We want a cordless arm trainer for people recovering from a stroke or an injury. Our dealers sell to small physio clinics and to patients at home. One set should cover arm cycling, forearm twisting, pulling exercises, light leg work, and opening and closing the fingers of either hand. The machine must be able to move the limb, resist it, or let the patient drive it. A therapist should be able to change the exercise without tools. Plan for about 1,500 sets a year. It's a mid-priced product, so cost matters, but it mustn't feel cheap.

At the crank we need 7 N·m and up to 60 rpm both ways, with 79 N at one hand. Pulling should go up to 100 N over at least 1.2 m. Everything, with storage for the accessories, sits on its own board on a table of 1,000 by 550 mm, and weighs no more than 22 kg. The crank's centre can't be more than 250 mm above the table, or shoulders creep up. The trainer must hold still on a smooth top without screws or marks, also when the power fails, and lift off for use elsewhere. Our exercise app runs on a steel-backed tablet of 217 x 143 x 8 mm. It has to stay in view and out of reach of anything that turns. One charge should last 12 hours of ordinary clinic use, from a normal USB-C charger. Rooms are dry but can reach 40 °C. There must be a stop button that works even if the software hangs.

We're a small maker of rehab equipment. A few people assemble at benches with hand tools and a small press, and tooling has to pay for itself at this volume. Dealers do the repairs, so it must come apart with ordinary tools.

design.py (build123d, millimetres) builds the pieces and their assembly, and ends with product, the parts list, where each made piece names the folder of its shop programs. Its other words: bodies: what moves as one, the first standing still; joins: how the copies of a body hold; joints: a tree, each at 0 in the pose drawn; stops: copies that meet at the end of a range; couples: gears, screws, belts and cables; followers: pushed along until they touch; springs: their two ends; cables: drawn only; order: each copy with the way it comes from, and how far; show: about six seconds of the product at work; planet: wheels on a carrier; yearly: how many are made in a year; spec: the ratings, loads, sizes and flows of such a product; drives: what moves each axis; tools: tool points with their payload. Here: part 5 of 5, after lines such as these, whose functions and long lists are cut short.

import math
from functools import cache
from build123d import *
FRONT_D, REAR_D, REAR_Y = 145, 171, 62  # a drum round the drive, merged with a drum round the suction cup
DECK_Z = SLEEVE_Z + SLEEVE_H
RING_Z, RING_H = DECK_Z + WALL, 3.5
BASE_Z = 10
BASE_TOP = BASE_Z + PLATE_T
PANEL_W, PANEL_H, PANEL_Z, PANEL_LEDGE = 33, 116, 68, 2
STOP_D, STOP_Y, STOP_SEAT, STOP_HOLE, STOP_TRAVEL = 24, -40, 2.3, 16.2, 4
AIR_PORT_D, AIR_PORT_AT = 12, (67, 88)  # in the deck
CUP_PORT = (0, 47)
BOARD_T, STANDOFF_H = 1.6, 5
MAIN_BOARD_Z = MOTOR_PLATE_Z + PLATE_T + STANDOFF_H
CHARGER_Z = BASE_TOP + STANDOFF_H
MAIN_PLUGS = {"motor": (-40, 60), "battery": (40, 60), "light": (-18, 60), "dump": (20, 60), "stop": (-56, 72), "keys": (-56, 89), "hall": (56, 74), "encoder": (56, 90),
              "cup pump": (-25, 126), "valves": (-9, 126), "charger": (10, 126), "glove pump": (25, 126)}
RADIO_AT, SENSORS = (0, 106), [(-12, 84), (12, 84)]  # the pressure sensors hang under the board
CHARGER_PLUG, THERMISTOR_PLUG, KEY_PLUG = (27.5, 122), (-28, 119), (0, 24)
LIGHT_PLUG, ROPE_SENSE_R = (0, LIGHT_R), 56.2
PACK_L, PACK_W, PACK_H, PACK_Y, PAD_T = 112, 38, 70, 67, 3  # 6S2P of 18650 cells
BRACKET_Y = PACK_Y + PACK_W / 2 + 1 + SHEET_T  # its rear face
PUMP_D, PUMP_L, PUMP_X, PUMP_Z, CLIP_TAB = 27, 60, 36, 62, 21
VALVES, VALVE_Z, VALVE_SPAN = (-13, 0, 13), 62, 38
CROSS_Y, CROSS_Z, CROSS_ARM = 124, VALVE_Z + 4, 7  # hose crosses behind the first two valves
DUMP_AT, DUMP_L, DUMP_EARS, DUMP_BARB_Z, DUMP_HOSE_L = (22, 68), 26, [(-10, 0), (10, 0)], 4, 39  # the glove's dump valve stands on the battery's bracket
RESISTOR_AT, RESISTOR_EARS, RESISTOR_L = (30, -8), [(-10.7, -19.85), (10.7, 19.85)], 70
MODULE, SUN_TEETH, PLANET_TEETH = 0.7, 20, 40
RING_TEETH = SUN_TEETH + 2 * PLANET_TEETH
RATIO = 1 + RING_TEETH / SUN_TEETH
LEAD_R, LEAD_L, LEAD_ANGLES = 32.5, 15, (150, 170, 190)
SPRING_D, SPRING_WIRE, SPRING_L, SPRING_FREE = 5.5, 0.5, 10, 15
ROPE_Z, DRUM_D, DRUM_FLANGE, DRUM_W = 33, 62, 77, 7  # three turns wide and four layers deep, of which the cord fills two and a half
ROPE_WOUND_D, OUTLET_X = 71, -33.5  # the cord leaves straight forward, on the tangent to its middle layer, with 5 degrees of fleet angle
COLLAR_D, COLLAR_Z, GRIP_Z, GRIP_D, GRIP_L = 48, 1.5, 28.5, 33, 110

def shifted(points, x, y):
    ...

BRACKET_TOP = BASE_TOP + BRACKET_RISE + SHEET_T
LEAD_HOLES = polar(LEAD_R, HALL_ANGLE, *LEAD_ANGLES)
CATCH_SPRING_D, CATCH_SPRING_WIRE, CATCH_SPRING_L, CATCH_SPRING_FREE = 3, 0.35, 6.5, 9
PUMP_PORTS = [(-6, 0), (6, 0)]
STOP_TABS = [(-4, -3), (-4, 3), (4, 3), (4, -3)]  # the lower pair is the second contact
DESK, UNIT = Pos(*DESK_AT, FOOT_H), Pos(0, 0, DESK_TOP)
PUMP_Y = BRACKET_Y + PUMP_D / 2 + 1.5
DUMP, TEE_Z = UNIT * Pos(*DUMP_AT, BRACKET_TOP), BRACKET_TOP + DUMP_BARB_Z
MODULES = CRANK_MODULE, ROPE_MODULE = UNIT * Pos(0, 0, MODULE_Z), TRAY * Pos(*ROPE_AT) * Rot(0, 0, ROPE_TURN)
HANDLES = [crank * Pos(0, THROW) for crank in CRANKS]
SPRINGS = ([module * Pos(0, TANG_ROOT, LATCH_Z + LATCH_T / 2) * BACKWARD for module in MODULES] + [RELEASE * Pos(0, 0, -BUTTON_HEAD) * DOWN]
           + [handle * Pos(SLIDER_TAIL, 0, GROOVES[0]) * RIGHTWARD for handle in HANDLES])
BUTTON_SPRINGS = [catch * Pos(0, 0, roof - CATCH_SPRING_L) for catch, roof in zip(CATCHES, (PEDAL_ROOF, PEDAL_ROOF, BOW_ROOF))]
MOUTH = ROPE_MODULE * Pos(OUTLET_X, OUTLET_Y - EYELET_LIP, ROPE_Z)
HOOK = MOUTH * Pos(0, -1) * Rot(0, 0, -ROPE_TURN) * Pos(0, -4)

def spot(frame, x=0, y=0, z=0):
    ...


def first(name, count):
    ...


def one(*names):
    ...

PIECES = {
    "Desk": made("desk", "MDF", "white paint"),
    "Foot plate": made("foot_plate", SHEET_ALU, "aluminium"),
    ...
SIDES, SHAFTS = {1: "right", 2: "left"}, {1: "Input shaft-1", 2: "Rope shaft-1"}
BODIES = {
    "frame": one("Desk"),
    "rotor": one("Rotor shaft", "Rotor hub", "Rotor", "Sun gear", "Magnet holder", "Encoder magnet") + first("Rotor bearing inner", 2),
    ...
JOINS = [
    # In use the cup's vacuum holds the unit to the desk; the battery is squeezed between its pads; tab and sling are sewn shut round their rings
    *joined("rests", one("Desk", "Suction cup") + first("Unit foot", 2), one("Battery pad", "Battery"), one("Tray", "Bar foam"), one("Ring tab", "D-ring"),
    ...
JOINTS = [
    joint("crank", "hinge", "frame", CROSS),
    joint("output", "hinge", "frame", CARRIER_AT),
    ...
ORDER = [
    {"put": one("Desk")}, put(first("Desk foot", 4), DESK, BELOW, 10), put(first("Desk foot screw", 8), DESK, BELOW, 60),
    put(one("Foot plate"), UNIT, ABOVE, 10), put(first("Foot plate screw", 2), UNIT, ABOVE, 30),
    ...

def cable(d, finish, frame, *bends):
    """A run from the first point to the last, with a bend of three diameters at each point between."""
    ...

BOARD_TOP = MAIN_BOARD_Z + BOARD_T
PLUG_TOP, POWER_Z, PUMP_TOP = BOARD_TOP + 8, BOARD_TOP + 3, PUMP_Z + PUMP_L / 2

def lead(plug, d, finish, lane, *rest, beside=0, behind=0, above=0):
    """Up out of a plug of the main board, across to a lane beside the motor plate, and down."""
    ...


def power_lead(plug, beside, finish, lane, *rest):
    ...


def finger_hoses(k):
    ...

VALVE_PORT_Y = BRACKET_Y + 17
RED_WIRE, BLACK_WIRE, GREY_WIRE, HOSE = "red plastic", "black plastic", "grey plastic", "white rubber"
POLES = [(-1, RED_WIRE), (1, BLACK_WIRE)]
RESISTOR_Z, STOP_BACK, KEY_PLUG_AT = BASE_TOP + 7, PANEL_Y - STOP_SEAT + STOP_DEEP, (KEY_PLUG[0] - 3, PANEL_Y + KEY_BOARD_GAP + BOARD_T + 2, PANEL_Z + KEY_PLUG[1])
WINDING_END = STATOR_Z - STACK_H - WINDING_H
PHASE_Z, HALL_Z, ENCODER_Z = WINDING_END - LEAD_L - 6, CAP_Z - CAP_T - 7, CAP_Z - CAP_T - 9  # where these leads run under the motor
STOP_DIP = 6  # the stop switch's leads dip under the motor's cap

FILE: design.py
# Rails: PACK 22.2 V (18 to 25.2), 10 A peak, from the protected pack through the main board's 15 A fuse; USB-C 15 V, 2.1 A, stepped up to 25 V, 1.15 A by the charger board, 2 A fuse;
#   MOTOR 22.2 V, 10 A, from PACK through the stop switch's MOSFET; AIR, 0.4 A, from MOTOR through a 1 A fuse and the stop switch's second contact;
#   CUP, 0.3 A, from PACK through a 1 A fuse; LIVE, 0.2 A, from PACK through a 0.5 A fuse and the on-off MOSFET; 3.3 V, 0.5 A, from LIVE by a step-down converter.
# On and off: the top key starts LIVE and MOTOR, the controller holds them, and the third "charger" lead takes that hold away while a charger is plugged in.
# Charger: it starts above 13.4 V, pre-charges a drained pack at a tenth of its current, ends by its timer, and reads the pack's second thermistor on leads of its own.
# Motor, 8.2 A rated and 10.6 A peak: three MOSFET half bridges on MOTOR with 12 V gate drivers on AIR, "motor" lead; a gate is off in 0.25 us, within the drivers' dead time of 0.4 to 0.65.
#   A comparator on the half bridges' shunts ends each pulse at 4.7 A, or at 10.6 A while the crank module's Hall switch sees its magnet; neither needs the controller.
# Hall sensors and encoder: 3.3 V, "hall" and "encoder" leads.
# Stop button: its first contact holds the MOSFET's gate on, its second feeds AIR, so that either stops motor and glove in hardware, "stop" leads. There is no brake and no fan.
# Glove pump, 0.17 A, and its two valves, 0.07 A each: low-side switches on AIR. The dump valve, 0.07 A, hangs on the pump's plug, so that it is shut only while the pump runs.
#   The pump's outlet and inlet go to the common ports of valves 2 and 3, and at rest to the open air. Valve 2 on: the glove fills. Valve 3 on: it empties. Both off: it holds, and the pump idles.
#   Pump off, stop button pressed or supply lost: the dump valve opens, and the glove is vented from pressure or vacuum.
# Cup pump and valve 1: low-side switches on CUP. The cup lies on the port that is shut at rest, so it keeps its vacuum without power; valve 1 on lets air in by the free barb. Pressure sensors: by hoses.
# Braking resistor, 3.8 A: on MOTOR through a 5 A fuse, switched by the controller and, above 25.8 V, by a comparator that needs no controller, "dump" leads.
# Keys, lamps and three Hall switches (crank module, rope module, the cranks' index): "keys" and "light" leads. No cable crosses a joint; the tablet is linked by radio.
CABLES = [
    *[power_lead("motor", 3.5 * (1 - k), finish, (-57, 25 - 4 * k), (*end, PHASE_Z), (*end, WINDING_END - LEAD_L))
      for k, (end, finish) in enumerate(zip(LEAD_HOLES[1:], (RED_WIRE, "yellow plastic", BLACK_WIRE)))],
    *[power_lead("battery", 3.5 * (k - 1), finish, (57, 25 - 4 * k), (44 + 4 * k, 57, 100), (44 + 4 * k, 57, BASE_TOP + PAD_T + PACK_H))
      for k, finish in enumerate((RED_WIRE, GREY_WIRE, BLACK_WIRE))],
    lead("hall", 2, GREY_WIRE, (63, 30), (40, 28, HALL_Z), (*LEAD_HOLES[0], HALL_Z), (*LEAD_HOLES[0], WINDING_END - 2.5)),
    lead("encoder", 2, GREY_WIRE, (67, 36), (50, 43, ENCODER_Z - 4), (18, 43, ENCODER_Z - 4), (18, 0, ENCODER_Z), (11.5, 0, ENCODER_Z)),
    lead("dump", 1.6, RED_WIRE, (53, 33), (RESISTOR_AT[0], 38, RESISTOR_Z), (RESISTOR_AT[0], RESISTOR_AT[1] + RESISTOR_L / 2, RESISTOR_Z), beside=-2),
    lead("dump", 1.6, BLACK_WIRE, (55, 36), *[(x, y, RESISTOR_Z) for x, y in ((46, 4), (40, -30), (40, -53), (RESISTOR_AT[0], -53), (RESISTOR_AT[0], RESISTOR_AT[1] - RESISTOR_L / 2))], beside=2),
    *[lead("stop", 1.6, RED_WIRE, (-60 - 2 * k, 10 - k), (x - 38, x - 20, z - STOP_DIP), (x, x / 2 - 38, z - STOP_DIP), (x, STOP_BACK + 2, z), (x, STOP_BACK, z), behind=2 * k - 3)
      for k, (x, z) in enumerate(shifted(STOP_TABS[::-1], 0, PANEL_Z + STOP_Y))],
    *[lead("keys", 1.6, finish, (-67 + k / 2, 32 - k), *[(x, y, KEY_PLUG_AT[2] + k) for x, y in ((-51, -4), (-45, -24), (-30, -44), (-17, KEY_PLUG_AT[1]), KEY_PLUG_AT[:2])], beside=k)
      for k, finish in POLES],
    *[lead("charger", 1.6, finish, (16 + k, 138.5), (CHARGER_PLUG[0] + k, CHARGER_PLUG[1], 40), (CHARGER_PLUG[0] + k, CHARGER_PLUG[1], CHARGER_Z + BOARD_T + 8), beside=k)
      for k, finish in zip((-2, 0, 2), (RED_WIRE, BLACK_WIRE, GREY_WIRE))],
    *[cable(1.2, finish, UNIT, (k - 50, 75, BASE_TOP + PAD_T + PACK_H), (k - 50, 75, 96), (k - 50, 110 - k, 96),
            *[(THERMISTOR_PLUG[0] + k, THERMISTOR_PLUG[1], z) for z in (96, CHARGER_Z + BOARD_T + 8)]) for k, finish in POLES],
    *[lead(plug, 1.2, finish, (s * 27 + k, 137), (s * 39 + k, 124, 40), (s * 39 + k, 124, 27), (s * PUMP_X + 8 * k, PUMP_Y, 27), (s * PUMP_X + 8 * k, PUMP_Y, PUMP_Z - PUMP_L / 2), beside=k)
      for plug, s in (("cup pump", -1), ("glove pump", 1)) for k, finish in POLES],
    *[lead("glove pump", 1.2, finish, (DUMP_AT[0] + k, 137), *[(DUMP_AT[0] + k, DUMP_AT[1], z) for z in (110, BRACKET_TOP + 13)], beside=k, behind=-1.3, above=1.5) for k, finish in POLES],
    *[lead("valves", 1.2, finish, (lane, 137), (lane, 112, 90), (x + 4 * k, BRACKET_Y + 8, 90), (x + 4 * k, BRACKET_Y + 8, VALVE_Z + 15), beside=x / 3 + k)
      for x in VALVES for k, finish in POLES for lane in [VALVES[0] / 2 + x / 5 + 0.65 * k]],  # side by side between the two upright hoses
    # The light board's and the antenna's leads are 150 long and lie in loops over the main board: they are plugged in with the deck held 120 above the sleeve.
    cable(1.2, GREY_WIRE, UNIT, (*MAIN_PLUGS["light"], PLUG_TOP), *[(x, y, PLUG_TOP + 4) for x, y in (MAIN_PLUGS["light"], (-18, 90), (-48, 90), (-48, 100), (-8, 100), LIGHT_PLUG)], (*LIGHT_PLUG, RING_Z)),
    cable(1.1, BLACK_WIRE, UNIT, (16, RADIO_AT[1], DECK_Z - 0.4), *[(x, y, 134) for x, y in ((16, RADIO_AT[1]), (16, 70), (42, 70), (42, 103), (24, RADIO_AT[1] + 6), (6, RADIO_AT[1] + 6))],
          (6, RADIO_AT[1] + 6, BOARD_TOP + 3)),
    cable(4, HOSE, UNIT, (-6 - PUMP_X, PUMP_Y, PUMP_TOP), (-6 - PUMP_X, PUMP_Y, 105), (VALVES[0], CROSS_Y, 105), (VALVES[0], CROSS_Y, CROSS_Z + CROSS_ARM)),

    cable(4, HOSE, UNIT, (VALVES[0], CROSS_Y, CROSS_Z - CROSS_ARM), (VALVES[0], CROSS_Y, 52), (0, REAR_Y + CUP_PORT[1], 31), (0, REAR_Y + CUP_PORT[1], BASE_Z + 13)),
    *[cable(4, HOSE, UNIT, (PUMP_X + port[0], PUMP_Y, PUMP_TOP), (PUMP_X + port[0], PUMP_Y, 105), (x, 118.5, 105), (x, 118.5, VALVE_Z + 11), (x, VALVE_PORT_Y, VALVE_Z + 11))
      for port, x in zip(PUMP_PORTS, VALVES[1:])],
    # The glove's hose hangs in a loop, so that it is pushed onto its socket before the deck goes on.
    cable(4, HOSE, UNIT, (0, CROSS_Y, CROSS_Z + CROSS_ARM), (0, CROSS_Y, TEE_Z), (DUMP_AT[0] - CROSS_ARM, CROSS_Y, TEE_Z)),
    cable(4, HOSE, UNIT, (DUMP_AT[0] + CROSS_ARM, CROSS_Y, TEE_Z), (35, CROSS_Y, TEE_Z), (59, 104, TEE_Z), (59, 104, 45), (74, 83, 45), (*AIR_PORT_AT, 105), (*AIR_PORT_AT, RING_Z - 13)),
    cable(3, HOSE, UNIT, (0, CROSS_Y, CROSS_Z - CROSS_ARM), (0, CROSS_Y, 46), (18, 131, 46), (18, 131, CROSS_Z), (VALVES[2], 112, CROSS_Z), (VALVES[2], VALVE_PORT_Y, CROSS_Z)),
    cable(3, HOSE, UNIT, (*SENSORS[0], MAIN_BOARD_Z - 5), (*SENSORS[0], 99), (VALVES[0], 140.5, 99), (VALVES[0], 140.5, CROSS_Z), (VALVES[0], CROSS_Y + CROSS_ARM, CROSS_Z)),
    cable(3, HOSE, UNIT, (*SENSORS[1], MAIN_BOARD_Z - 5), (*SENSORS[1], 100), (8, 140.5, 100), (0, 140.5, CROSS_Z), (0, CROSS_Y + CROSS_ARM, CROSS_Z)),
    cable(2, "black fabric", Location(), spot(ROPE_MODULE, OUTLET_X, -10, ROPE_Z), spot(MOUTH, y=-1), spot(HOOK)),
    *finger_hoses(0), *finger_hoses(1),
]
HAND_FORCE, RATED_TORQUE = 79, 7

product = {
    "name": "UniGym upper limb rehabilitation robot",
    "yearly": 1500,
    "pieces": PIECES,
    "bodies": BODIES,
    "joins": JOINS,
    "joints": JOINTS,
    "stops": [{"joint": j["name"], "at": end, "between": pair} for j, pair in zip(JOINTS[-4:-1], (one("Swivel pin", "Arm base"), one("Stop pin", "Lower link"), ["Stop pin-2", "Lower link-1"]))
              for end in j["range"]],
    "couples": [{"follows": "output", "drive": "crank", "ratio": 1, "between": first("Mitre gear", 2)},
                *[{"follows": f"planet {k}", "drive": "output", "ratio": -RING_TEETH / PLANET_TEETH, "between": [f"Planet gear-{k}", "Ring gear-1"], "planet": True} for k in range(1, 5)],
                {"follows": "rotor", "drive": "output", "ratio": RATIO, "between": one("Sun gear", "Planet gear"), "planet": True}],
    "followers": [{"joint": "module latch", "between": one("Latch plate", "Release button"), "toward": -1}],
    "springs": [{"copy": f"Latch spring-{k}", "from": [moving, spot(place)], "to": [fixed, spot(place, z=SPRING_L)]} for k, (place, (moving, fixed)) in enumerate(zip(
        SPRINGS, [("module latch", "frame"), ("rope latch", "frame"), ("release", "frame"), *[(f"{side} latch", f"{side} handle") for side in SIDES.values()]]), 1)]
               + [{"copy": f"Button spring-{k}", "from": [f"pin latch {k}", spot(place)], "to": ["frame", spot(place, z=CATCH_SPRING_L)]} for k, place in enumerate(BUTTON_SPRINGS, 1)],
    "drives": [{"joint": "crank", "by": one("Stator", "Rotor"), "rated": RATED_TORQUE, "peak": 9, "speed": 360, "brake": False}],  # 0.152 N m an ampere, times 6, times 0.93
    "tools": [{"on": f"Handle grip-{k}", "at": spot(HANDLES[k - 1], z=GRIP_Z + GRIP_L / 2), "payload_kg": 8} for k in SIDES],
    "cables": CABLES,
    "order": ORDER,
    "show": [{"light": True, "move": {"shoulder": 6, "elbow": 4, "swivel": 10}, "seconds": 0.7}, {"move": {"shoulder": 0, "elbow": 0, "swivel": 0}, "seconds": 0.7},
             {"move": {"crank": 720, "right handle": -720, "left handle": 720}, "seconds": 3, "steady": True},
             {"move": {"crank": 360, "right handle": -360, "left handle": 360}, "seconds": 1.6}],
    "spec": {"grams": 19800,
             "volts": 22.2, "run_hours": 12,
             "loads": [{"on": "Handle grip-1", "newtons": HAND_FORCE, "way": [0, 1, 0]}, {"joint": "crank", "newton_metres": RATED_TORQUE}]},
}
